**Kick-off: hand-operated butterfly valve for DN100 vacuum lines**

Laboratories and coating plants need to shut off or throttle roughing and backing lines by hand, where a powered valve isn't worth its wiring. We want a manual quarter-turn butterfly valve for this, at a middle price, 2,000 a year.

**Fit.** Both ends are ISO-K100 to ISO 1609: flange 130 mm across and 12 mm thick, centring recess 102 x 4.5 mm, claw groove 115 to 125 mm across and 2 mm deep in the back, and a groove for a 3 mm retaining wire. Customers use claw clamps or bolt rings. The gap in the line is 90 mm at most. The pipes beyond it are straight, with a clear 100 mm bore for at least 50 mm.

**Room.** Nothing may stand more than 85 mm from the pipe's centreline, except on the handle's side, where 130 mm is free. The handle may sweep a radius of 165 mm. Mass: 4.5 kg at most.

**Vacuum.** 1e-7 mbar, with one atmosphere across the shut valve from either side. Helium leakage below 1e-9 mbar l/s, to the room and past the shut disc. The gases are air, nitrogen and water vapour. No threads or blind holes on the vacuum side. The body is baked at 150 °C. Fully open, at least 70 % of the area of a 100 mm pipe must be clear.

**Use.** A few turns a day, one-handed, often in gloves. The valve must stay open, shut or half open beside a vibrating pump until someone releases it on purpose, with no more than 40 N. Turning against vacuum may take 150 N at the grip. A 200 N pull on the grip must do no damage. Worn seals are changed on a bench with hand tools.

**Maker.** A machine shop for stainless pipe fittings. It can't cast metal, so no piece may depend on that.

# The design

**What the valve has to carry**

One atmosphere on a disc about 101 mm across is 0.101 N/mm² x 8,010 mm² = 810 N, from either side. The hand is the other load: 200 N at the end of a lever is some 25 N m, and it will come when the lever is already against a stop.

The 90 mm gap shapes the layout. A 100 mm disc standing open can't fit inside it, but the neighbouring pipes are clear for 50 mm. I make the valve 78 mm from face to face and let the open disc stand 11.5 mm out of each flange.

**Getting the disc in without a thread**

The obvious body is one piece with a through shaft and the disc screwed to it. That puts threads in the vacuum, which the memo forbids. So disc and stems become one piece, and the body splits across the pipe into two halves that close round it.

The rim seal could be an O-ring on the disc, but a ring in the plane of the stems has to cross them, and each stem would still need its own seal. I use one moulded FKM ring clamped between the halves. It seals the rim, both stems and the body joint. FKM suits the bake.

The ring's web is 23.6 mm wide when free and the steel lips close to 20 mm, a squeeze of 15 %. The plates meet metal to metal, so groove depth sets the squeeze, not the fitter. Clamping closes the bore from 99.4 to an estimated 98.2 mm. The disc's rim is part of a 101 mm sphere centred on the stem axis, so it presses 1.4 mm into the rubber all round. A hollow 1.5 mm deep in the ring's back lets the 6.8 mm band give way. The stem shoulders lie on the same sphere and press into cups in the ring, which also centre the disc. A bead of 11.8 mm bore grips each 12.85 mm stem.

The disc is drop forged in 304, then the stems and rim are turned on common centres. It is 11 mm thick in the middle. With its 20 mm bosses it hides about 1,200 of the 7,570 mm² inside the seat, which leaves 81 % of a 100 mm pipe. Each stem carries 405 N about 17 mm from the shoulder at most: 6,900 N mm / 208 mm³ = 33 MPa, against a yield of about 205.

PTFE bushes carry the stems without oil. They sit outside the seat, on the air side.

**Flanges, plates and the space between**

If each half were one piece with its flange, the claw groove would have to be cut in the 10.5 mm between the flange's back and the body's step. I turn the flange separately from hollow bar, cut that groove first, then weld the flange to the neck from inside the bore. The socket's gap then opens to the room, not to the vacuum. The seal face and recess are turned after welding, so they stay true.

The halves are identical ring forgings, turned and milled. Each has one tight and one loose dowel hole, so turning one over brings tight opposite loose. Four M8 screws on a 139 mm circle close them. A 6 mm key just passes the flange's rim, but the 13 mm head doesn't, so the holes are slotted 1.2 mm inward from the joint face and the screw tilts in. Each nut has a flat 0.2 mm from the body's step and needs no spanner. At 12 N m a screw pulls about 12 / (0.2 x 0.008) = 7.5 kN. Four give 30 kN, against an estimated 3 kN from the rubber.

**How long a lever**

I estimate a rim load of 3.2 N/mm under vacuum. With greased friction of 0.2 the rim takes 4 x 0.2 x 3.2 x 50.5² = 6.5 N m. Stem seals and bushes bring the estimate to 10 N m, and I rate the valve at 14. A dry seat could need 24. The longest lever that the sweep allows is about 145 mm, and that would still take 166 N dry, so length alone can't meet 150 N. I settle on 124.5 mm to the ball's centre and make PFPE grease part of assembly and service. The rated torque then takes 112 N.

**A lock inside the handle**

A notched quadrant with a squeeze latch would work, and its larger radius would lower the locking force. But at 40 mm radius it already reaches past the flange face, 39 mm from the stem, and hangs over the clamps. I put the lock in the hub instead. The lever is a rod that slides through the hub, and a spring pushes its far tip into a hole of a fixed housing. Pull the ball 4.5 mm, swing, let go.

The housing has holes at 0, 45 and 90°. Its legs straddle the two plates, so it can't turn, and the rod lies over the floor of its cut-out, so it can't lift. The cut-out's flanks are the end stops.

Compactness costs force. The rod meets a flank only about 13 mm from the axis, so 200 N at the ball becomes 25 N m / 0.013 m = 1.9 kN. The rod bends there with 22 N m, which is 230 MPa in a 9.9 mm shank. Annealed 304 would yield, so the rod is cold-drawn 304 with a yield of 500 MPa. The housing is 17-4PH, bought aged to 725 MPa, turned and milled from bar; I estimate 340 MPa at its stops.

The spring has 2.5 active coils of 1.1 mm wire on a mean diameter of 12.5 mm: 70,000 x 1.1⁴ / (8 x 12.5³ x 2.5) = 2.6 N/mm. Pressed 6 mm at rest and 10.5 mm when pulled, it gives 16 to 28 N.

The hub is turned 304 with a broached 11 mm square. A dog-point set screw stands 1.5 mm deep in the stem's square and keeps the handle on. The knob is phenolic, pressed round a bought brass M8 insert. Screws, nuts and dowels are also bought.

**Putting it together**

Weld and finish both halves and press a dowel into each. Tilt the four screws into one half. Grease the seat, squeeze it oval over the long stem and stretch it over the pivot. Add the bushes, lay the set in the half, close with the other half, slide the nuts in under the flange and tighten crosswise. Load spring and rod into the hub, hold the rod pulled and slide the housing over. Push the handle on the square, run in the set screw through the housing and screw on the knob with thread lock.

**Against the memo**

- Flanges: met in the ISO 1609 sizes, missed for the customers' own claw clamps. Only 7 to 10 mm is free behind the claw groove, and 8 mm over the body screws, so the valve takes low claws set between the screws or a bolt ring, not every clamp. Before release, a set of low claws for both ends must be chosen, tried in that space and packed with each valve, which adds to its price. The model still lacks these claws.
- Length: met, 78 mm, or about 86 mm with a centring ring at each end, against 90, with the disc using at most 11.5 mm of each pipe.
- Room: met. Body 76 mm from the centreline against 85, handle side 116 mm against 130, sweep 144.5 mm with the ball pulled against 165.
- Mass: met, 3.8 kg against 4.5.
- Clear area: met, about 81 % against 70.
- One atmosphere either way: met for strength, 33 MPa in the stems against 205.
- Base pressure and both leak rates: to be tested.
- No threads or blind holes in the vacuum: met.
- Bake at 150 °C: to be tested. The knob must come off first, which means breaking its thread lock.
- Holding open, half open and shut: met. The spring holds the lever of about 0.12 kg in with 16 N, so only some 130 m/s² along the rod would free it, far above a pump's shaking. Play in legs, tip and square adds up to about 2° either way at the disc, or 1.8 mm at a rim that runs on a 14 mm band.
- Release: 28 N at most from the spring, which leaves 12 N for friction; to be tested.
- Turning: 80 N estimated with grease, to be tested. A dry seat would take about 193 N and miss the target, so a life test must set a greasing interval before release.
- 200 N on the grip: the rod holds by calculation. Half open, the rod's tip alone takes 25 N m / 0.014 m = 1.8 kN, 3.4 mm from its root: 1,780 x 3.4 / 18.2 = 330 MPa, against 500. The tightest is the stem's square: about 135 MPa when the ball is pulled outward along the stem, and 16 x 25,800 / (π x 10.9³) = 101 MPa in shear in its round core if the disc sticks, some 175 MPa equivalent, against a yield of about 205. That leaves out the dog's hole in one flat, just where the shear peaks, so the square must be worked out with the hole before release and is to be tested, as are the housing's stops, the hub and the knob.
- Side effect of the outward pull: with no thrust bearing, the disc may shift an estimated 0.15 to 0.5 mm between the rubber cups. The rim has 1 mm to the steel; the leak test must show whether it still seals under that pull.
- Seal change with hand tools: met, one set screw and four body screws.
- Gases: met, 304 and FKM stand air, nitrogen and water vapour.
- One hand, in gloves: the hand that pulls the 32 mm ball also swings it; to be tried in gloves.
- No metal casting: met.
- Middle price: not costed. Quotes for 2,000 a year, low claws included, are needed before release.

design.py (build123d, millimetres) builds the pieces and their assembly, and ends with product, the parts list, where each made piece names the folder of its shop programs. Its other words: bodies: what moves as one, the first standing still; joins: how the copies of a body hold; joints: a tree, each at 0 in the pose drawn; after: joints that move first; holds_by: the pair that keeps a setting, or hand, or load; stops: copies that meet at the end of a range; springs: their two ends; order: each copy with the way it comes from, and how far; show: about six seconds of the product at work; stands: false if it is held, hung or bolted down; mounted: what a wall, door or bench holds; part_of: the larger machine; in_place: wound, tied or threaded where it sits; yearly: how many are made in a year; spec: the ratings, loads, sizes and flows of such a product; turn: leaves its place by turning; aside: pushed off its place meanwhile; tolerances: datums, sizes and fits that matter, by piece.

FILE: design.py
"""Manual ISO-K DN100 vacuum butterfly valve with a pull-to-unlock lever. Pipe along z, stem along x, drawn open."""
from math import cos, radians, sin, sqrt, tan

from build123d import *


EDGE = 0.3  # broken edges
LEAD = 0.5  # lead-in chamfers
ROOT_R = 0.4  # turned shoulders

# ISO 4762 M8x30, ISO 4032 M8, ISO 4028 M6x8, ISO 2338 5m6x10
SCREW_D, SCREW_L, HEAD_D, HEAD_H, KEY_AF, KEY_DEPTH = 8, 30, 13, 8, 6, 4.4
KNURLS, KNURL_R, SCREW_POINT, DIMPLE_D = 40, 0.15, 0.6, 5
NUT_AF, NUT_H = 13, 6.8
SET_D, SET_PITCH, SET_L, SET_KEY_AF, SET_KEY_DEPTH, DOG_D, DOG_L = 6, 1, 8, 3, 2.4, 4, 1.7
DOWEL_D, DOWEL_L = 5, 10

# Body half
BORE = 100
PLATE_D, PLATE_T = 152, 11
BOLT_CIRCLE, BOLT_ANGLES = 139, (45, 135, 225, 315)
BOLT_HOLE, NUT_GAP = 8.4, 0.2  # a close hole keeps the nut's flat at the step, which stops it turning
STEP_D, STEP_Z, CONE_ANGLE = BOLT_CIRCLE - NUT_AF - 2 * NUT_GAP, 16.5, 30
NECK_D, NECK_Z, NECK_R = 106, 29, 2
CONE_Z = STEP_Z + (STEP_D - NECK_D) / 2 * tan(radians(CONE_ANGLE))
BOLT_TILT, TILT_ROOM, TILT_DEPTH = 7, 1.2, 8.5  # the holes are slotted inward from the joint face: a screw tilts in past the flange
DOWEL_Y, DOWEL_DEPTH = 67, 6  # two dowels set the halves to each other
DOWEL_HOLES = {DOWEL_Y: DOWEL_D - 0.02, -DOWEL_Y: DOWEL_D + 0.1}  # each half grips one and slips over the other
PAD_X = 75.5  # flat under the lock housing
LIP_D, LIP_Z, LIP_R = 106, 10, 1  # rounded lip that seals on the seat's side
LIP_BORE, LIP_TAPER = 101, 10  # flared, so that it stays 1 mm from the disc's rim
TAPER_Z = LIP_Z + (LIP_BORE - BORE) / 2 / tan(radians(LIP_TAPER))
GROOVE_Z = 15  # floor of the groove for the seat's shoulder
POCKET_R = 6  # blind end of the pivot's channel

# Flange: ISO 1609, ISO-K100
FLANGE_D, FLANGE_T = 130, 12
RECESS_D, RECESS_DEPTH = 102, 4.5
WIRE_R, WIRE_FROM_FACE = 1.5, 5  # groove for the retaining wire of a bolt ring
CLAW_ID, CLAW_OD, CLAW_DEPTH = 115, 125, 2
SOCKET_DEPTH, SOCKET_PLAY = 2, 0.1  # weld socket for the neck
FLANGE_Z = NECK_Z - SOCKET_DEPTH
FACE_Z = FLANGE_Z + FLANGE_T

# Seat, at its free size: where it overlaps body and disc it is squeezed
SEAT_D, SEAT_BORE, SEAT_HOLE = 116, 99.4, 13  # clamping closes the bore to 98.2, so the shut disc presses 1.4 into it
BEAD_X, BEAD_BORE, BEAD_R, BEAD_ROOM = 53.5, 11.8, 1.5, 14  # a sealing bead in each stem hole; it spreads into a wider bore on the air side
CUP_D, CUP_FOOT = 99.2, 23  # a spherical cup round each stem hole seals on the disc's shoulder and centres it
SEAT_BAND, SEAT_W, SHOULDER_W = 14, 23.6, 28.5
HOLLOW_W, HOLLOW_DEPTH = 11, 1.5  # a hollow in the back lets the band give way to the disc, and swell when hot
SOLID_W = 26  # the back stays solid behind the cups

# Disc
DISC_D = 101  # the sealing sphere, held to 0.05 either way and polished to Ra 0.2
DISC_T, RIM_T = 11, 5  # the lens in its middle and where its edge starts
RIM_FROM, RIM_TO, RIM_R = 48.5, 52, 3  # the sphere cuts the edge to a land, whose corners polishing rounds
BOSS_D, BOSS_FROM, BOSS_TO = 20, 18, 46
STEM_D, STEM_END = 12.85, 89.5
RAMP_L, RAMP_ANGLE = 2, 30  # both ends and the foot of the square lead the seat's beads on
RAMP_H = RAMP_L * tan(radians(RAMP_ANGLE))
SQUARE, SQUARE_PLAY = 11, 0.1  # drive square
FLAT = (SQUARE - SQUARE_PLAY) / 2
DOG_HOLE, DOG_DEPTH = 4.3, 1.5  # the set screw's dog stands in the square and keeps the handle on
CENTRE_D = 3  # 60 degree centre holes
CENTRE_DEPTH = CENTRE_D / 2 / tan(radians(30))

# Bushes
BUSH_D, BUSH_BORE = 16, 13
STEM_BUSH_L, PIVOT_BUSH_L = 17, 10
PIVOT_BUSH_END = SEAT_D / 2 + PIVOT_BUSH_L
PIVOT_END = PIVOT_BUSH_END + RAMP_L

# Lock housing and hub, measured along the stem from the pad
PLAY = 0.1
HOUSING_D, HOUSING_BORE, HOUSING_H = 31, 25, 35.5
LEG_H, LEG_GAP = 4, 2 * (PLATE_T + PLAY)
ROD_AT, ROD_HOLE = 24.5, 10
CUTOUT_AT = ROD_AT - ROD_HOLE / 2 - 2 * PLAY  # the rod lies over this floor and keeps the housing down
SWING = 90
LOCK_HOLE = 6
LOCK_ANGLES = (0, SWING / 2, SWING)
SET_AT, ACCESS_HOLE = 7, 7
HUB_D, HUB_FOOT = HOUSING_BORE - PLAY, 0.5
SQUARE_FROM = PAD_X + HUB_FOOT
SQUARE_TO, PILOT_D, PILOT_TO, SINK_D = 14.5, SQUARE + 0.2, 16, 12.4  # square socket, its chip room and its countersunk mouth
CAVITY_D, CAVITY_FLOOR = 14, -5  # the rest of the cross bore guides the rod

# Pull rod and spring, measured from the stem's axis
ROD_D, TIP_D = ROD_HOLE - PLAY, LOCK_HOLE - 3 * PLAY
TIP_Z, TIP_R = 16, 1.5
PULL = 4.5
COLLAR_D, COLLAR_BACK = CAVITY_D - PLAY, 6.5
COLLAR_Z = sqrt((HOUSING_BORE / 2) ** 2 - (COLLAR_D / 2 - EDGE) ** 2)  # rests on the housing's bore
GUIDE_D, GUIDE_END = 11, CAVITY_FLOOR + PULL  # guides the spring and ends the pull
THREAD_D, THREAD_PITCH, THREAD_L, THREAD_LEAD = 8, 1.25, 15, 1  # M8
RELIEF_D, RELIEF_W = 6.2, 2.5
SPRING_D, SPRING_WIRE, SPRING_COILS, SPRING_FREE = 13.6, 1.1, 2.5, 17.5
SPRING_L = COLLAR_BACK - CAVITY_FLOOR

# Ball knob, measured from its centre
LEVER = 124.5
BALL_D, BALL_FLAT = 31, 14.3
BAND_D, BAND_W, FLUTES, FLUTE_R = 32, 5, 60, 0.45
MOUTH_D = 10.2
INSERT_Z, INSERT_L, INSERT_AF, INSERT_DEPTH = 12, 20, 11, 17
WAIST_D, WAIST_W = 10, 4
ROD_SHOULDER = INSERT_Z - LEVER

CENTRE_Z = LEVER + BALL_D / 2
ON_BASE = (Align.CENTER, Align.CENTER, Align.MIN)


def corners(sketch, *points):
    """The corners of a sketch that lie at the given points."""
    return [sketch.vertices().sort_by_distance((*point, 0))[0] for point in points]


def make_body_half():
    """Joint face on z = 0, neck up."""
    rim, step, neck, bore, seat = PLATE_D / 2, STEP_D / 2, (NECK_D - SOCKET_PLAY) / 2, BORE / 2, SEAT_D / 2
    lip = [(LIP_BORE / 2, LIP_Z), (LIP_D / 2, LIP_Z)]
    with BuildPart() as half:
        with BuildSketch(Plane.XZ) as section:
            Polygon((seat, 0), (rim, 0), (rim, PLATE_T), (step, PLATE_T), (step, STEP_Z), (neck, CONE_Z), (neck, NECK_Z),
                    (bore, NECK_Z), (bore, TAPER_Z), *lip, (LIP_D / 2, GROOVE_Z), (seat, GROOVE_Z), align=None)
            chamfer(corners(section, (rim, 0), (rim, PLATE_T), (neck, NECK_Z)), EDGE)
            chamfer(corners(section, (seat, 0)), LEAD)
            fillet(corners(section, (step, PLATE_T)), ROOT_R)
            fillet(corners(section, (neck, CONE_Z)), NECK_R)
            fillet(corners(section, *lip), LIP_R)
        revolve()
        # Stem channel: open toward the handle, blind under the pivot
        with BuildSketch():
            RectangleRounded(2 * (PIVOT_BUSH_END + POCKET_R), BUSH_D, POCKET_R)
            Rectangle(rim, BUSH_D, align=(Align.MIN, Align.CENTER))
            split(bisect_by=Plane.XZ)
        revolve(axis=Axis.X, mode=Mode.SUBTRACT)
        split(bisect_by=Plane.YZ.offset(PAD_X), keep=Keep.BOTTOM)
        with PolarLocations(BOLT_CIRCLE / 2, len(BOLT_ANGLES), BOLT_ANGLES[0]):
            Hole(BOLT_HOLE / 2)
        with BuildSketch():
            with PolarLocations((BOLT_CIRCLE - TILT_ROOM) / 2, len(BOLT_ANGLES), BOLT_ANGLES[0]):
                SlotCenterToCenter(TILT_ROOM, BOLT_HOLE)
        extrude(amount=TILT_DEPTH, mode=Mode.SUBTRACT)
        for y, d in DOWEL_HOLES.items():
            with Locations((0, y)):
                Cylinder(d / 2, DOWEL_DEPTH, align=ON_BASE, mode=Mode.SUBTRACT)
    return half.part


def make_flange():
    """ISO-K100 weld flange: back on z = 0, seal face up."""
    rim, recess, bore, socket, floor = FLANGE_D / 2, RECESS_D / 2, BORE / 2, NECK_D / 2, FLANGE_T - RECESS_DEPTH
    with BuildPart() as flange:
        with BuildSketch(Plane.XZ) as section:
            Polygon((socket, 0), (rim, 0), (rim, FLANGE_T), (recess, FLANGE_T), (recess, floor), (bore, floor),
                    (bore, SOCKET_DEPTH), (socket, SOCKET_DEPTH), align=None)
            chamfer(corners(section, (socket, 0), (rim, 0), (rim, FLANGE_T), (recess, FLANGE_T)), EDGE)
            fillet(corners(section, (socket, SOCKET_DEPTH), (recess, floor)), ROOT_R)
            with Locations((rim, FLANGE_T - WIRE_FROM_FACE)):
                Circle(WIRE_R, mode=Mode.SUBTRACT)
        revolve()
        with BuildSketch():
            Circle(CLAW_OD / 2)
            Circle(CLAW_ID / 2, mode=Mode.SUBTRACT)
        extrude(amount=CLAW_DEPTH, mode=Mode.SUBTRACT)
    return flange.part


def stem_core(length=SEAT_D):
    """The form of one stem hole of the seat."""
    with BuildPart() as core:
        with BuildSketch():
            Rectangle(length, SEAT_HOLE / 2, align=Align.MIN)
            with Locations((BEAD_X, 0)):
                Rectangle(length - BEAD_X, BEAD_ROOM / 2, align=Align.MIN)
            with Locations((BEAD_X, BEAD_BORE / 2 + BEAD_R)):
                Circle(BEAD_R, mode=Mode.SUBTRACT)
            split(bisect_by=Plane.YZ.offset(BOSS_TO))
        revolve(axis=Axis.X)
    return core.part


def seat_hollow():
    """The hollow in the seat's back: two arcs, from stem to stem."""
    with BuildPart() as hollow:
        with BuildSketch(Plane.XZ):
            with Locations((SEAT_D / 2, 0)):
                Trapezoid(HOLLOW_W + 2 * HOLLOW_DEPTH, 2 * HOLLOW_DEPTH, 45, rotation=90)
        revolve()
        Box(PLATE_D, SOLID_W, SEAT_W, mode=Mode.SUBTRACT)
    return hollow.part


def make_seat():
    brim = sqrt(CUP_D ** 2 - BOSS_D ** 2) / 2
    shoulder = [(SEAT_D / 2, SHOULDER_W / 2), (LIP_D / 2, SHOULDER_W / 2), (LIP_D / 2, SEAT_W / 2)]
    with BuildPart() as seat:
        with BuildSketch(Plane.XZ) as section:
            Polygon((SEAT_BORE / 2, 0), (SEAT_D / 2, 0), *shoulder, (BORE / 2, SEAT_W / 2), (SEAT_BORE / 2, SEAT_BAND / 2), align=None)
            fillet(corners(section, *shoulder), LIP_R)
            mirror(about=Plane.XZ)
        revolve()
        add(seat_hollow(), mode=Mode.SUBTRACT)
        with BuildSketch(Plane.XZ):
            Polygon((brim, 0), (DISC_D / 2, 0), (DISC_D / 2, CUP_FOOT / 2), (brim, BOSS_D / 2), align=None)
            mirror(about=Plane.YZ)
            Circle(CUP_D / 2, mode=Mode.SUBTRACT)
        revolve(axis=Axis.X)
        add(stem_core(), mode=Mode.SUBTRACT)
        add(stem_core(), rotation=(0, 0, 180), mode=Mode.SUBTRACT)
    return seat.part


def disc_form():
    """The lens and its two stem bosses, as the dies form them."""
    with BuildPart() as form:
        with BuildSketch() as lens:
            with BuildLine():
                TangentArc((0, DISC_T / 2), (RIM_FROM, RIM_T / 2), tangent=(1, 0))
                Polyline((RIM_FROM, RIM_T / 2), (RIM_TO, 0), (0, 0), (0, DISC_T / 2))
            make_face()
            fillet(corners(lens, (RIM_FROM, RIM_T / 2)), RIM_R)
            mirror(about=Plane.XZ)
        revolve(axis=Axis.Y)
        with BuildSketch(Plane.XZ):
            Polygon((BOSS_FROM, 0), (RIM_TO + BOSS_D / 2, 0), (RIM_TO - LEAD, BOSS_D / 2), (BOSS_TO, BOSS_D / 2), align=None)
            mirror(about=Plane.YZ)
        revolve(axis=Axis.X)
    return form.part


def make_disc():
    """Stems along x, faces toward y. Rim and stem shoulders lie on one sphere."""
    stem = STEM_D / 2
    with BuildPart() as disc:
        add(disc_form())
        Sphere(DISC_D / 2, rotation=(0, 90, 90), mode=Mode.INTERSECT)
        with BuildSketch():
            Polygon((CENTRE_DEPTH - PIVOT_END, 0), (STEM_END - CENTRE_DEPTH, 0), (STEM_END, CENTRE_D / 2), (STEM_END, stem - RAMP_H),
                    (STEM_END - RAMP_L, stem), (RAMP_L - PIVOT_END, stem), (-PIVOT_END, stem - RAMP_H), (-PIVOT_END, CENTRE_D / 2), align=None)
            Rectangle(2 * BOSS_TO, BOSS_D, mode=Mode.SUBTRACT)
        revolve(axis=Axis.X)
        for plane in (Plane.XY, Plane.XZ):
            with BuildSketch(plane):
                Polygon((SQUARE_FROM, FLAT), (STEM_END, FLAT), (STEM_END, FLAT + RAMP_H), (SQUARE_FROM - RAMP_L, FLAT + RAMP_H), align=None)
                mirror(about=Plane.XZ)
            extrude(amount=stem, both=True, mode=Mode.SUBTRACT)
        with Locations(Location((PAD_X + SET_AT, FLAT, 0), (-90, 0, 0))):
            Hole(DOG_HOLE / 2, DOG_DEPTH)
    return disc.part


def bush(length):
    with BuildPart() as sleeve:
        Cylinder(BUSH_D / 2, length, align=ON_BASE)
        Hole(BUSH_BORE / 2)
        chamfer(sleeve.edges().group_by(Axis.Z)[-1], EDGE)
    return sleeve.part


def make_stem_bush():
    return bush(STEM_BUSH_L)


def make_pivot_bush():
    return bush(PIVOT_BUSH_L)


def make_lock_housing():
    """Axis along x; the floor between its legs is x = 0."""
    with BuildPart() as housing:
        with BuildSketch(Plane.YZ.offset(-LEG_H)):
            Circle(HOUSING_D / 2)
            Circle(HOUSING_BORE / 2, mode=Mode.SUBTRACT)
        extrude(amount=LEG_H + HOUSING_H)
        chamfer(housing.edges().group_by(Axis.X)[-1], EDGE)
        Box(LEG_H, 2 * HOUSING_D, LEG_GAP, align=(Align.MAX, Align.CENTER, Align.CENTER), mode=Mode.SUBTRACT)
        # The cut-out's two flanks stop the rod at open and shut
        with Locations((CUTOUT_AT, ROD_HOLE / 2, ROD_HOLE / 2)):
            Box(HOUSING_H, HOUSING_D, HOUSING_D, align=(Align.MIN, Align.MAX, Align.MAX), mode=Mode.SUBTRACT)
        with Locations([Location((ROD_AT, 0, 0), (-angle, 0, 0)) for angle in LOCK_ANGLES]):
            Cylinder(LOCK_HOLE / 2, HOUSING_D, align=ON_BASE, mode=Mode.SUBTRACT)
        with Locations(Location((SET_AT, 0, 0), (-90, 0, 0))):
            Cylinder(ACCESS_HOLE / 2, HOUSING_D, align=ON_BASE, mode=Mode.SUBTRACT)
    return housing.part


def make_hub():
    """Axis along x, with the housing's origin."""
    with BuildPart() as hub:
        with BuildSketch(Plane.YZ.offset(HUB_FOOT)):
            Circle(HUB_D / 2)
        extrude(amount=HOUSING_H - HUB_FOOT)
        chamfer(hub.edges().filter_by(GeomType.CIRCLE), LEAD)
        with Locations(Plane.YZ):
            Cylinder(PILOT_D / 2, PILOT_TO, align=ON_BASE, mode=Mode.SUBTRACT)
            Box(SQUARE, SQUARE, SQUARE_TO, align=ON_BASE, mode=Mode.SUBTRACT)
        with Locations(Plane.YZ.offset(HUB_FOOT)):
            Cone(SINK_D / 2, 0, SINK_D / 2, align=ON_BASE, mode=Mode.SUBTRACT)
        with Locations((ROD_AT, 0, HUB_D / 2)):
            CounterBoreHole(ROD_HOLE / 2, CAVITY_D / 2, HUB_D / 2 - CAVITY_FLOOR)
        with Locations(Location((SET_AT, 0, 0), (-90, 0, 0))):
            Cylinder(SET_D / 2, HUB_D, align=ON_BASE, mode=Mode.SUBTRACT)
    return hub.part


def make_pull_rod():
    """Lock tip up; z = 0 lies on the stem's axis when it is locked."""
    tip, collar, guide, shank, thread, relief = (d / 2 for d in (TIP_D, COLLAR_D, GUIDE_D, ROD_D, THREAD_D, RELIEF_D))
    end = ROD_SHOULDER - THREAD_L  # its centre hole is left out
    with BuildPart() as rod:
        with BuildSketch(Plane.XZ) as section:
            Polygon((0, end), (thread, end), (thread, ROD_SHOULDER - RELIEF_W), (relief, ROD_SHOULDER - RELIEF_W),
                    (relief, ROD_SHOULDER), (shank, ROD_SHOULDER), (shank, GUIDE_END), (guide, GUIDE_END), (guide, COLLAR_BACK),
                    (collar, COLLAR_BACK), (collar, COLLAR_Z), (tip, COLLAR_Z), (tip, TIP_Z), (0, TIP_Z), align=None)
            chamfer(corners(section, (thread, end)), THREAD_LEAD)
            chamfer(corners(section, (collar, COLLAR_BACK), (collar, COLLAR_Z)), EDGE)
            fillet(corners(section, (tip, TIP_Z)), TIP_R)
            fillet(corners(section, (tip, COLLAR_Z)), ROOT_R)
        revolve()
    return rod.part


def make_spring():
    with BuildPart() as spring:
        Cylinder(SPRING_D / 2, SPRING_L, align=ON_BASE)
        Hole(SPRING_D / 2 - SPRING_WIRE)
    return spring.part


def insert_outside():
    """A hexagon against turning, with a waist against pulling out; mouth on z = 0."""
    with BuildPart() as outside:
        with BuildSketch():
            RegularPolygon(INSERT_AF / 2, 6, major_radius=False)
        extrude(amount=-INSERT_L)
        with BuildSketch(Plane.XY.offset(-INSERT_L / 2)):
            Circle(INSERT_AF)
            Circle(WAIST_D / 2, mode=Mode.SUBTRACT)
        extrude(amount=WAIST_W / 2, both=True, mode=Mode.SUBTRACT)
    return outside.part


def make_knob_insert():
    with BuildPart() as insert:
        add(insert_outside())
        Hole(THREAD_D / 2, INSERT_DEPTH)
    return insert.part


def make_ball_knob():
    with BuildPart() as knob:
        Sphere(BALL_D / 2)
        split(bisect_by=Plane.XY.offset(BALL_FLAT), keep=Keep.BOTTOM)
        with BuildSketch():
            Circle(BAND_D / 2)
            with PolarLocations(BAND_D / 2, FLUTES):
                Circle(FLUTE_R, mode=Mode.SUBTRACT)
        extrude(amount=BAND_W / 2, both=True)
        with Locations((0, 0, INSERT_Z)):
            Cylinder(MOUTH_D / 2, BALL_D, align=ON_BASE, mode=Mode.SUBTRACT)
            add(insert_outside(), mode=Mode.SUBTRACT)
    return knob.part


def make_body_screw():
    with BuildPart() as screw:
        with BuildSketch(Plane.XZ) as section:
            Polygon((0, SCREW_POINT - SCREW_L), (DIMPLE_D / 2, -SCREW_L), (SCREW_D / 2, -SCREW_L), (SCREW_D / 2, 0), (HEAD_D / 2, 0),
                    (HEAD_D / 2, HEAD_H), (0, HEAD_H), align=None)
            chamfer(corners(section, (SCREW_D / 2, -SCREW_L), (HEAD_D / 2, HEAD_H)), SCREW_POINT)
            chamfer(corners(section, (HEAD_D / 2, 0)), EDGE)
        revolve()
        with PolarLocations(HEAD_D / 2, KNURLS):
            Cylinder(KNURL_R, HEAD_H, align=ON_BASE, mode=Mode.SUBTRACT)
        with BuildSketch(Plane.XY.offset(HEAD_H)):
            RegularPolygon(KEY_AF / 2, 6, major_radius=False)
        extrude(amount=-KEY_DEPTH, mode=Mode.SUBTRACT)
    return screw.part


def make_nut():
    face = NUT_AF / 2 - EDGE
    with BuildPart() as nut:
        with BuildSketch(Plane.XZ):
            Polygon((SCREW_D / 2, 0), (face, 0), (face + NUT_H / 2 / tan(radians(30)), NUT_H / 2), (face, NUT_H), (SCREW_D / 2, NUT_H), align=None)
        revolve()
        with BuildSketch():
            RegularPolygon(NUT_AF / 2, 6, major_radius=False)
        extrude(amount=NUT_H, mode=Mode.INTERSECT)
    return nut.part


def make_set_screw():
    with BuildPart() as screw:
        with BuildSketch():
            Circle(SET_D / 2)
        extrude(amount=DOG_L - SET_L)
        chamfer(screw.edges().sort_by(Axis.Z)[0], SCREW_POINT)
        with BuildSketch():
            Circle(DOG_D / 2)
        extrude(amount=-SET_L)
        with BuildSketch():
            RegularPolygon(SET_KEY_AF / 2, 6, major_radius=False)
        extrude(amount=-SET_KEY_DEPTH, mode=Mode.SUBTRACT)
    return screw.part


def make_dowel():
    with BuildPart() as dowel:
        Cylinder(DOWEL_D / 2, DOWEL_L, align=ON_BASE)
        chamfer(dowel.edges().filter_by(GeomType.CIRCLE), LEAD)
    return dowel.part


def at(x=0, y=0, z=0):
    """A point measured from the disc's centre."""
    return (x, y, CENTRE_Z + z)


def screw_step(number, angle):
    """A body screw goes in tilted, so that its head passes the flange's rim."""
    c, s, tilt, pivot = cos(radians(angle)), sin(radians(angle)), radians(BOLT_TILT), (BOLT_CIRCLE + HEAD_D) / 2
    level = (PLATE_T + TILT_DEPTH - HEAD_D * tan(tilt / 2)) / 2
    return {"put": [f"Body screw-{number}"], "turn": {"at": at(pivot * c, pivot * s, -level), "axis": [s, -c, 0], "angle": BOLT_TILT},
            "from": [c * sin(tilt), s * sin(tilt), -cos(tilt)], "travel": 65}


def flats(x, half):
    """The four flats of the drive square or its socket, held so that some play is always left."""
    points = [(half, half / 2), (-half, half / 2), (half / 2, half), (half / 2, -half)]
    return [{"at": [x, y, z], "place": 0.02} for y, z in points]


ROD_X = PAD_X + ROD_AT

if __name__ == "__main__":
    body_half, flange, screw, nut, dowel = make_body_half(), make_flange(), make_body_screw(), make_nut(), make_dowel()
    bolts = [Location(at(), (0, 0, angle)) * Pos(BOLT_CIRCLE / 2, 0, 0) for angle in BOLT_ANGLES]
    assembly = Compound(children=[
        Location(at(), (180, 0, 0)) * body_half,  # Body half-1
        Location(at()) * body_half,  # Body half-2
        Location(at(z=-FLANGE_Z), (180, 0, 0)) * flange,  # Flange-1
        Location(at(z=FLANGE_Z)) * flange,  # Flange-2
        Location(at()) * make_seat(),  # Seat seal-1
        Location(at()) * make_disc(),  # Disc-1
        Location(at(SEAT_D / 2 + STEM_BUSH_L), (0, -90, 0)) * make_stem_bush(),  # Stem bush-1
        Location(at(-PIVOT_BUSH_END), (0, 90, 0)) * make_pivot_bush(),  # Pivot bush-1
        *[Location(at(0, y, -DOWEL_L / 2)) * dowel for y in (-DOWEL_Y, DOWEL_Y)],  # Dowel
        *[bolt * Location((0, 0, -PLATE_T), (180, 0, 30)) * screw for bolt in bolts],  # Body screw
        *[bolt * Location((0, 0, PLATE_T), (0, 0, 30)) * nut for bolt in bolts],  # Nut
        Location(at(PAD_X)) * make_lock_housing(),  # Lock housing-1
        Location(at(PAD_X)) * make_hub(),  # Hub-1
        Location(at(PAD_X + SET_AT, FLAT - DOG_DEPTH + SET_L), (-90, 0, 0)) * make_set_screw(),  # Set screw-1
        Location(at(ROD_X)) * make_pull_rod(),  # Pull rod-1
        Location(at(ROD_X, z=CAVITY_FLOOR)) * make_spring(),  # Spring-1
        Location(at(ROD_X, z=ROD_SHOULDER)) * make_knob_insert(),  # Knob insert-1
        Location(at(ROD_X, z=-LEVER)) * make_ball_knob(),  # Ball knob-1
    ])

STEEL = "stainless steel 304"
LOCK_STEEL = "stainless steel 17-4PH"  # bought aged (H1150, yield 725 MPa): a full hand puts 340 MPa into the stops
SEAT_TORQUE = 14  # N m, rated: the disc shuts under vacuum with about 10, and with about 24 if the seat has lost its grease
HAND_FORCE = 200  # N, the most that the ball is to bear
AIR_LOAD = 800  # N, one atmosphere on the disc
IN_VACUUM = ["Body half-1", "Body half-2", "Flange-1", "Flange-2", "Disc-1", "Seat seal-1"]

product = {
    "name": "Manual ISO-K100 vacuum butterfly valve",
    "yearly": 2000,
    "pieces": {
        "Body half": {"folder": "body_half", "material": STEEL, "finish": "stainless steel"},
        "Flange": {"folder": "flange", "material": STEEL, "finish": "stainless steel"},
        "Seat seal": {"folder": "seat", "material": "rubber FKM", "finish": "black rubber"},  # 70 Shore A, sizes to ISO 3302-1 M2
        "Disc": {"folder": "disc", "material": STEEL, "finish": "polished stainless steel"},
        "Stem bush": {"folder": "stem_bush", "material": "PTFE", "finish": "white plastic"},
        "Pivot bush": {"folder": "pivot_bush", "material": "PTFE", "finish": "white plastic"},
        "Lock housing": {"folder": "lock_housing", "material": LOCK_STEEL, "finish": "stainless steel"},
        "Hub": {"folder": "hub", "material": STEEL, "finish": "stainless steel"},
        "Pull rod": {"folder": "pull_rod", "material": STEEL, "finish": "stainless steel"},  # cold-drawn 1.4301+C800, yield 500 MPa
        "Spring": {"folder": "spring", "material": STEEL, "finish": "stainless steel"},  # spring-hard wire
        "Ball knob": {"folder": "ball_knob", "material": "bakelite", "finish": "#12268c plastic"},
        "Knob insert": {"bought": "closed hexagon moulding insert M8 x 20", "material": "brass C360", "finish": "brass", "grams": 10,
                        "threads": [{"male": False, "d": THREAD_D, "pitch": THREAD_PITCH, "from": [0, 0, 0], "to": [0, 0, -INSERT_DEPTH]}]},
        "Body screw": {"bought": "ISO4762 M8x30", "material": STEEL, "finish": "stainless steel"},  # A2-70
        "Nut": {"bought": "ISO4032 M8", "material": STEEL, "finish": "stainless steel"},
        "Set screw": {"bought": "ISO4028 M6x8 dog-point set screw", "material": STEEL, "finish": "stainless steel", "grams": 1,
                      "threads": [{"male": True, "d": SET_D, "pitch": SET_PITCH, "from": [0, 0, 0], "to": [0, 0, DOG_L - SET_L]}]},
        "Dowel": {"bought": "ISO2338 5x10", "material": STEEL, "finish": "stainless steel"},
    },
    "bodies": {
        "body": ["Body half-1", "Body half-2"],
        "disc": ["Disc-1", "Hub-1", "Set screw-1", "Spring-1"],
        "lever": ["Pull rod-1", "Knob insert-1", "Ball knob-1"],
    },
    "joins": [
        ["Flange-1", "Body half-1", "weld"],  # TIG, all round in the bore; the bead is left out
        ["Flange-2", "Body half-2", "weld"],
        ["Dowel-1", "Body half-1", "press"],
        ["Dowel-2", "Body half-2", "press"],
        ["Ball knob-1", "Knob insert-1", "overmould"],
    ],
    "joints": [
        {"name": "turn", "type": "hinge", "on": "body", "moves": "disc", "at": at(), "axis": [-1, 0, 0], "range": [0, SWING],
         "after": {"pull": PULL}, "holds_by": ["Pull rod-1", "Lock housing-1"]},
        # The round rod can also spin in the hub, to no effect
        {"name": "pull", "type": "slide", "on": "disc", "moves": "lever", "at": at(ROD_X), "axis": [0, 0, -1], "range": [0, PULL]},
    ],
    "stops": [
        {"joint": "turn", "at": 0, "between": ["Pull rod-1", "Lock housing-1"]},
        {"joint": "turn", "at": SWING, "between": ["Pull rod-1", "Lock housing-1"]},
        {"joint": "pull", "at": 0, "between": ["Pull rod-1", "Lock housing-1"]},
        {"joint": "pull", "at": PULL, "between": ["Pull rod-1", "Hub-1"]},
    ],
    "springs": [{"copy": "Spring-1", "from": ["disc", at(ROD_X, z=CAVITY_FLOOR)], "to": ["lever", at(ROD_X, z=COLLAR_BACK)]}],
    "order": [
        {"put": ["Body half-1"]},
        {"put": ["Flange-1"], "from": [0, 0, -1], "travel": 20},
        {"put": ["Dowel-1"], "from": [0, 0, 1], "travel": 20},
        {"group": "upper half", "steps": [
            {"put": ["Body half-2"]},
            {"put": ["Flange-2"], "from": [0, 0, 1], "travel": 20},
            {"put": ["Dowel-2"], "from": [0, 0, -1], "travel": 20}]},
        *[screw_step(number, angle) for number, angle in enumerate(BOLT_ANGLES, 1)],
        {"group": "disc and seat", "steps": [
            {"put": ["Disc-1"]},
            # The seat's bore, cups and stem holes carry a film of PFPE vacuum grease
            {"put": ["Seat seal-1"], "in_place": "opened"},  # squeezed oval over the stem, then stretched over the pivot
            {"put": ["Stem bush-1"], "from": [1, 0, 0], "travel": 40},
            {"put": ["Pivot bush-1"], "from": [-1, 0, 0], "travel": 20}]},
        {"put": ["@disc and seat"], "from": [0, 0, 1], "travel": 80},
        {"put": ["@upper half"], "from": [0, 0, 1], "travel": 60},
        # Each nut slides in under the flange; the body's step holds it while a key turns the screw, with anti-seize, to 12 N m
        *[{"put": [f"Nut-{number}"], "path": [[0, 0, 8.5], [25 * cos(radians(angle)), 25 * sin(radians(angle)), 0]]}
          for number, angle in enumerate(BOLT_ANGLES, 1)],
        {"group": "handle", "steps": [
            {"put": ["Hub-1"]},
            {"put": ["Spring-1"], "from": [0, 0, 1], "travel": 30},
            {"put": ["Pull rod-1"], "from": [0, 0, 1], "travel": 145},  # the cavity is packed with PTFE grease
            {"put": ["Lock housing-1"], "from": [-1, 0, 0], "travel": 45, "aside": {"Pull rod-1": [0, 0, -PULL]}}]},
        {"put": ["@handle"], "from": [1, 0, 0], "travel": 30},
        {"put": ["Set screw-1"], "from": [0, 1, 0], "travel": 20},  # with thread lock; its dog bears on the floor of the hole in the square
        {"group": "knob", "steps": [{"put": ["Knob insert-1"]}, {"put": ["Ball knob-1"], "from": [0, 0, -1], "travel": 30}]},  # moulded round the insert
        {"put": ["@knob"], "from": [0, 0, -1], "travel": 25},  # screwed on with thread lock, the rod held in a split nylon clamp
    ],
    "show": [
        {"move": {"pull": PULL}, "seconds": 0.5},
        {"move": {"turn": SWING}, "seconds": 1.8},
        {"move": {"pull": 0}, "seconds": 0.7},
        {"move": {"pull": PULL}, "seconds": 0.7},
        {"move": {"turn": 0}, "seconds": 1.8},
        {"move": {"pull": 0}, "seconds": 0.5},
    ],
    "tolerances": {
        "Flange": {"general": "ISO 2768-mK", "datums": [[CLAW_ID / 2, 0, FLANGE_T], [RECESS_D / 2, 0, FLANGE_T - RECESS_DEPTH / 2]],
                   "features": [{"at": [CLAW_ID / 2, 0, FLANGE_T], "place": 0.1, "ra": 0.8},
                                {"at": [RECESS_D / 2, 0, FLANGE_T - RECESS_DEPTH / 2], "size": "H11"},
                                {"at": [NECK_D / 2, 0, SOCKET_DEPTH / 2], "size": "H9"}]},
        "Body half": {"datums": [[BUSH_D, DOWEL_Y, 0], [0, SEAT_D / 2, LIP_Z / 2]],
                      "features": [{"at": [0, BOLT_CIRCLE / 2, PLATE_T], "place": 0.05},
                                   {"at": [0, (LIP_BORE + LIP_D) / 4, LIP_Z], "place": 0.05, "ra": 0.8},
                                   {"at": [0, SEAT_D / 2, LIP_Z / 2], "size": "H9"},
                                   {"at": [0, STEP_D / 2, (PLATE_T + STEP_Z) / 2], "size": "h9"},
                                   {"at": [0, (NECK_D - SOCKET_PLAY) / 2, FLANGE_Z], "size": "h9"},
                                   *[{"at": [0, y, DOWEL_DEPTH / 2], "size": fit, "position": 0.05} for y, fit in zip(DOWEL_HOLES, ("H7", "H11"))]]},
        "Disc": {"general": "ISO 2768-mK",
                 "features": [*[{"at": [x, 0, STEM_D / 2], "size": "h8", "ra": 0.4} for x in (-BEAD_X, BEAD_X)],
                              {"at": [PAD_X + SET_AT, FLAT - DOG_DEPTH / 2, 0], "size": "H12", "position": 0.2},
                              *flats(STEM_END - 2 * RAMP_L, FLAT)]},
        "Lock housing": {"features": [*[{"at": [-LEG_H / 2, HOUSING_D / 4, side * LEG_GAP / 2], "place": 0.04} for side in (-1, 1)],
                                      {"at": [SET_AT, 0, HOUSING_BORE / 2], "size": "H8"}]},
        "Hub": {"features": [{"at": [SET_AT, 0, HUB_D / 2], "size": "h8"},
                             {"at": [ROD_AT, CAVITY_D / 2, 0], "size": "H8"},
                             {"at": [ROD_AT, ROD_HOLE / 2, CAVITY_FLOOR - 2], "size": "H8"},
                             *flats(SET_AT + SET_D, SQUARE / 2)]},
        "Pull rod": {"features": [{"at": [ROD_D / 2, 0, CAVITY_FLOOR], "size": "h8", "ra": 0.8},
                                  {"at": [COLLAR_D / 2, 0, (COLLAR_BACK + COLLAR_Z) / 2], "size": "h8", "ra": 0.8}]},
    },
    "stands": False,
    "mounted": ["Flange-1", "Flange-2"],
    "part_of": "vacuum line",
    "spec": {
        "mates": [["Flange-1", "ISO-K100 flange", at(z=-FACE_Z), [0, 0, -1]], ["Flange-2", "ISO-K100 flange", at(z=FACE_Z), [0, 0, 1]]],
        "vacuum": IN_VACUUM, "wetted": IN_VACUUM, "meets": ["air", "N2", "water vapour"],
        "mbar": 1e-7, "bar": 1, "bake_c": 150, "range_c": [-15, 150], "celsius": [-15, 150], "grams": 3800,
        "flows": [{"of": "air", "bar": 1, "in": at(0, BORE / 4, FLANGE_Z), "out": at(0, BORE / 4, -FLANGE_Z),
                   "open": {"turn": 0}, "shut": {"turn": SWING}, "bore": 40}],  # on each side of the open disc
        "work": [{"drive": "turn", "by": "arm", "out": "turn", "travel": SWING, "newtons": 1000 * SEAT_TORQUE}],
        "loads": [
            {"joint": "turn", "newton_metres": SEAT_TORQUE},
            {"joint": "turn", "newtons": HAND_FORCE},
            {"on": "Ball knob-1", "newtons": HAND_FORCE, "way": [1, 0, 0], "at": at(ROD_X, z=-LEVER)},
            {"on": "Disc-1", "newtons": AIR_LOAD, "way": [0, 1, 0], "at": at()},
            {"in": "Body half-1", "bar": 1},  # the air presses from outside
        ],
    },
}
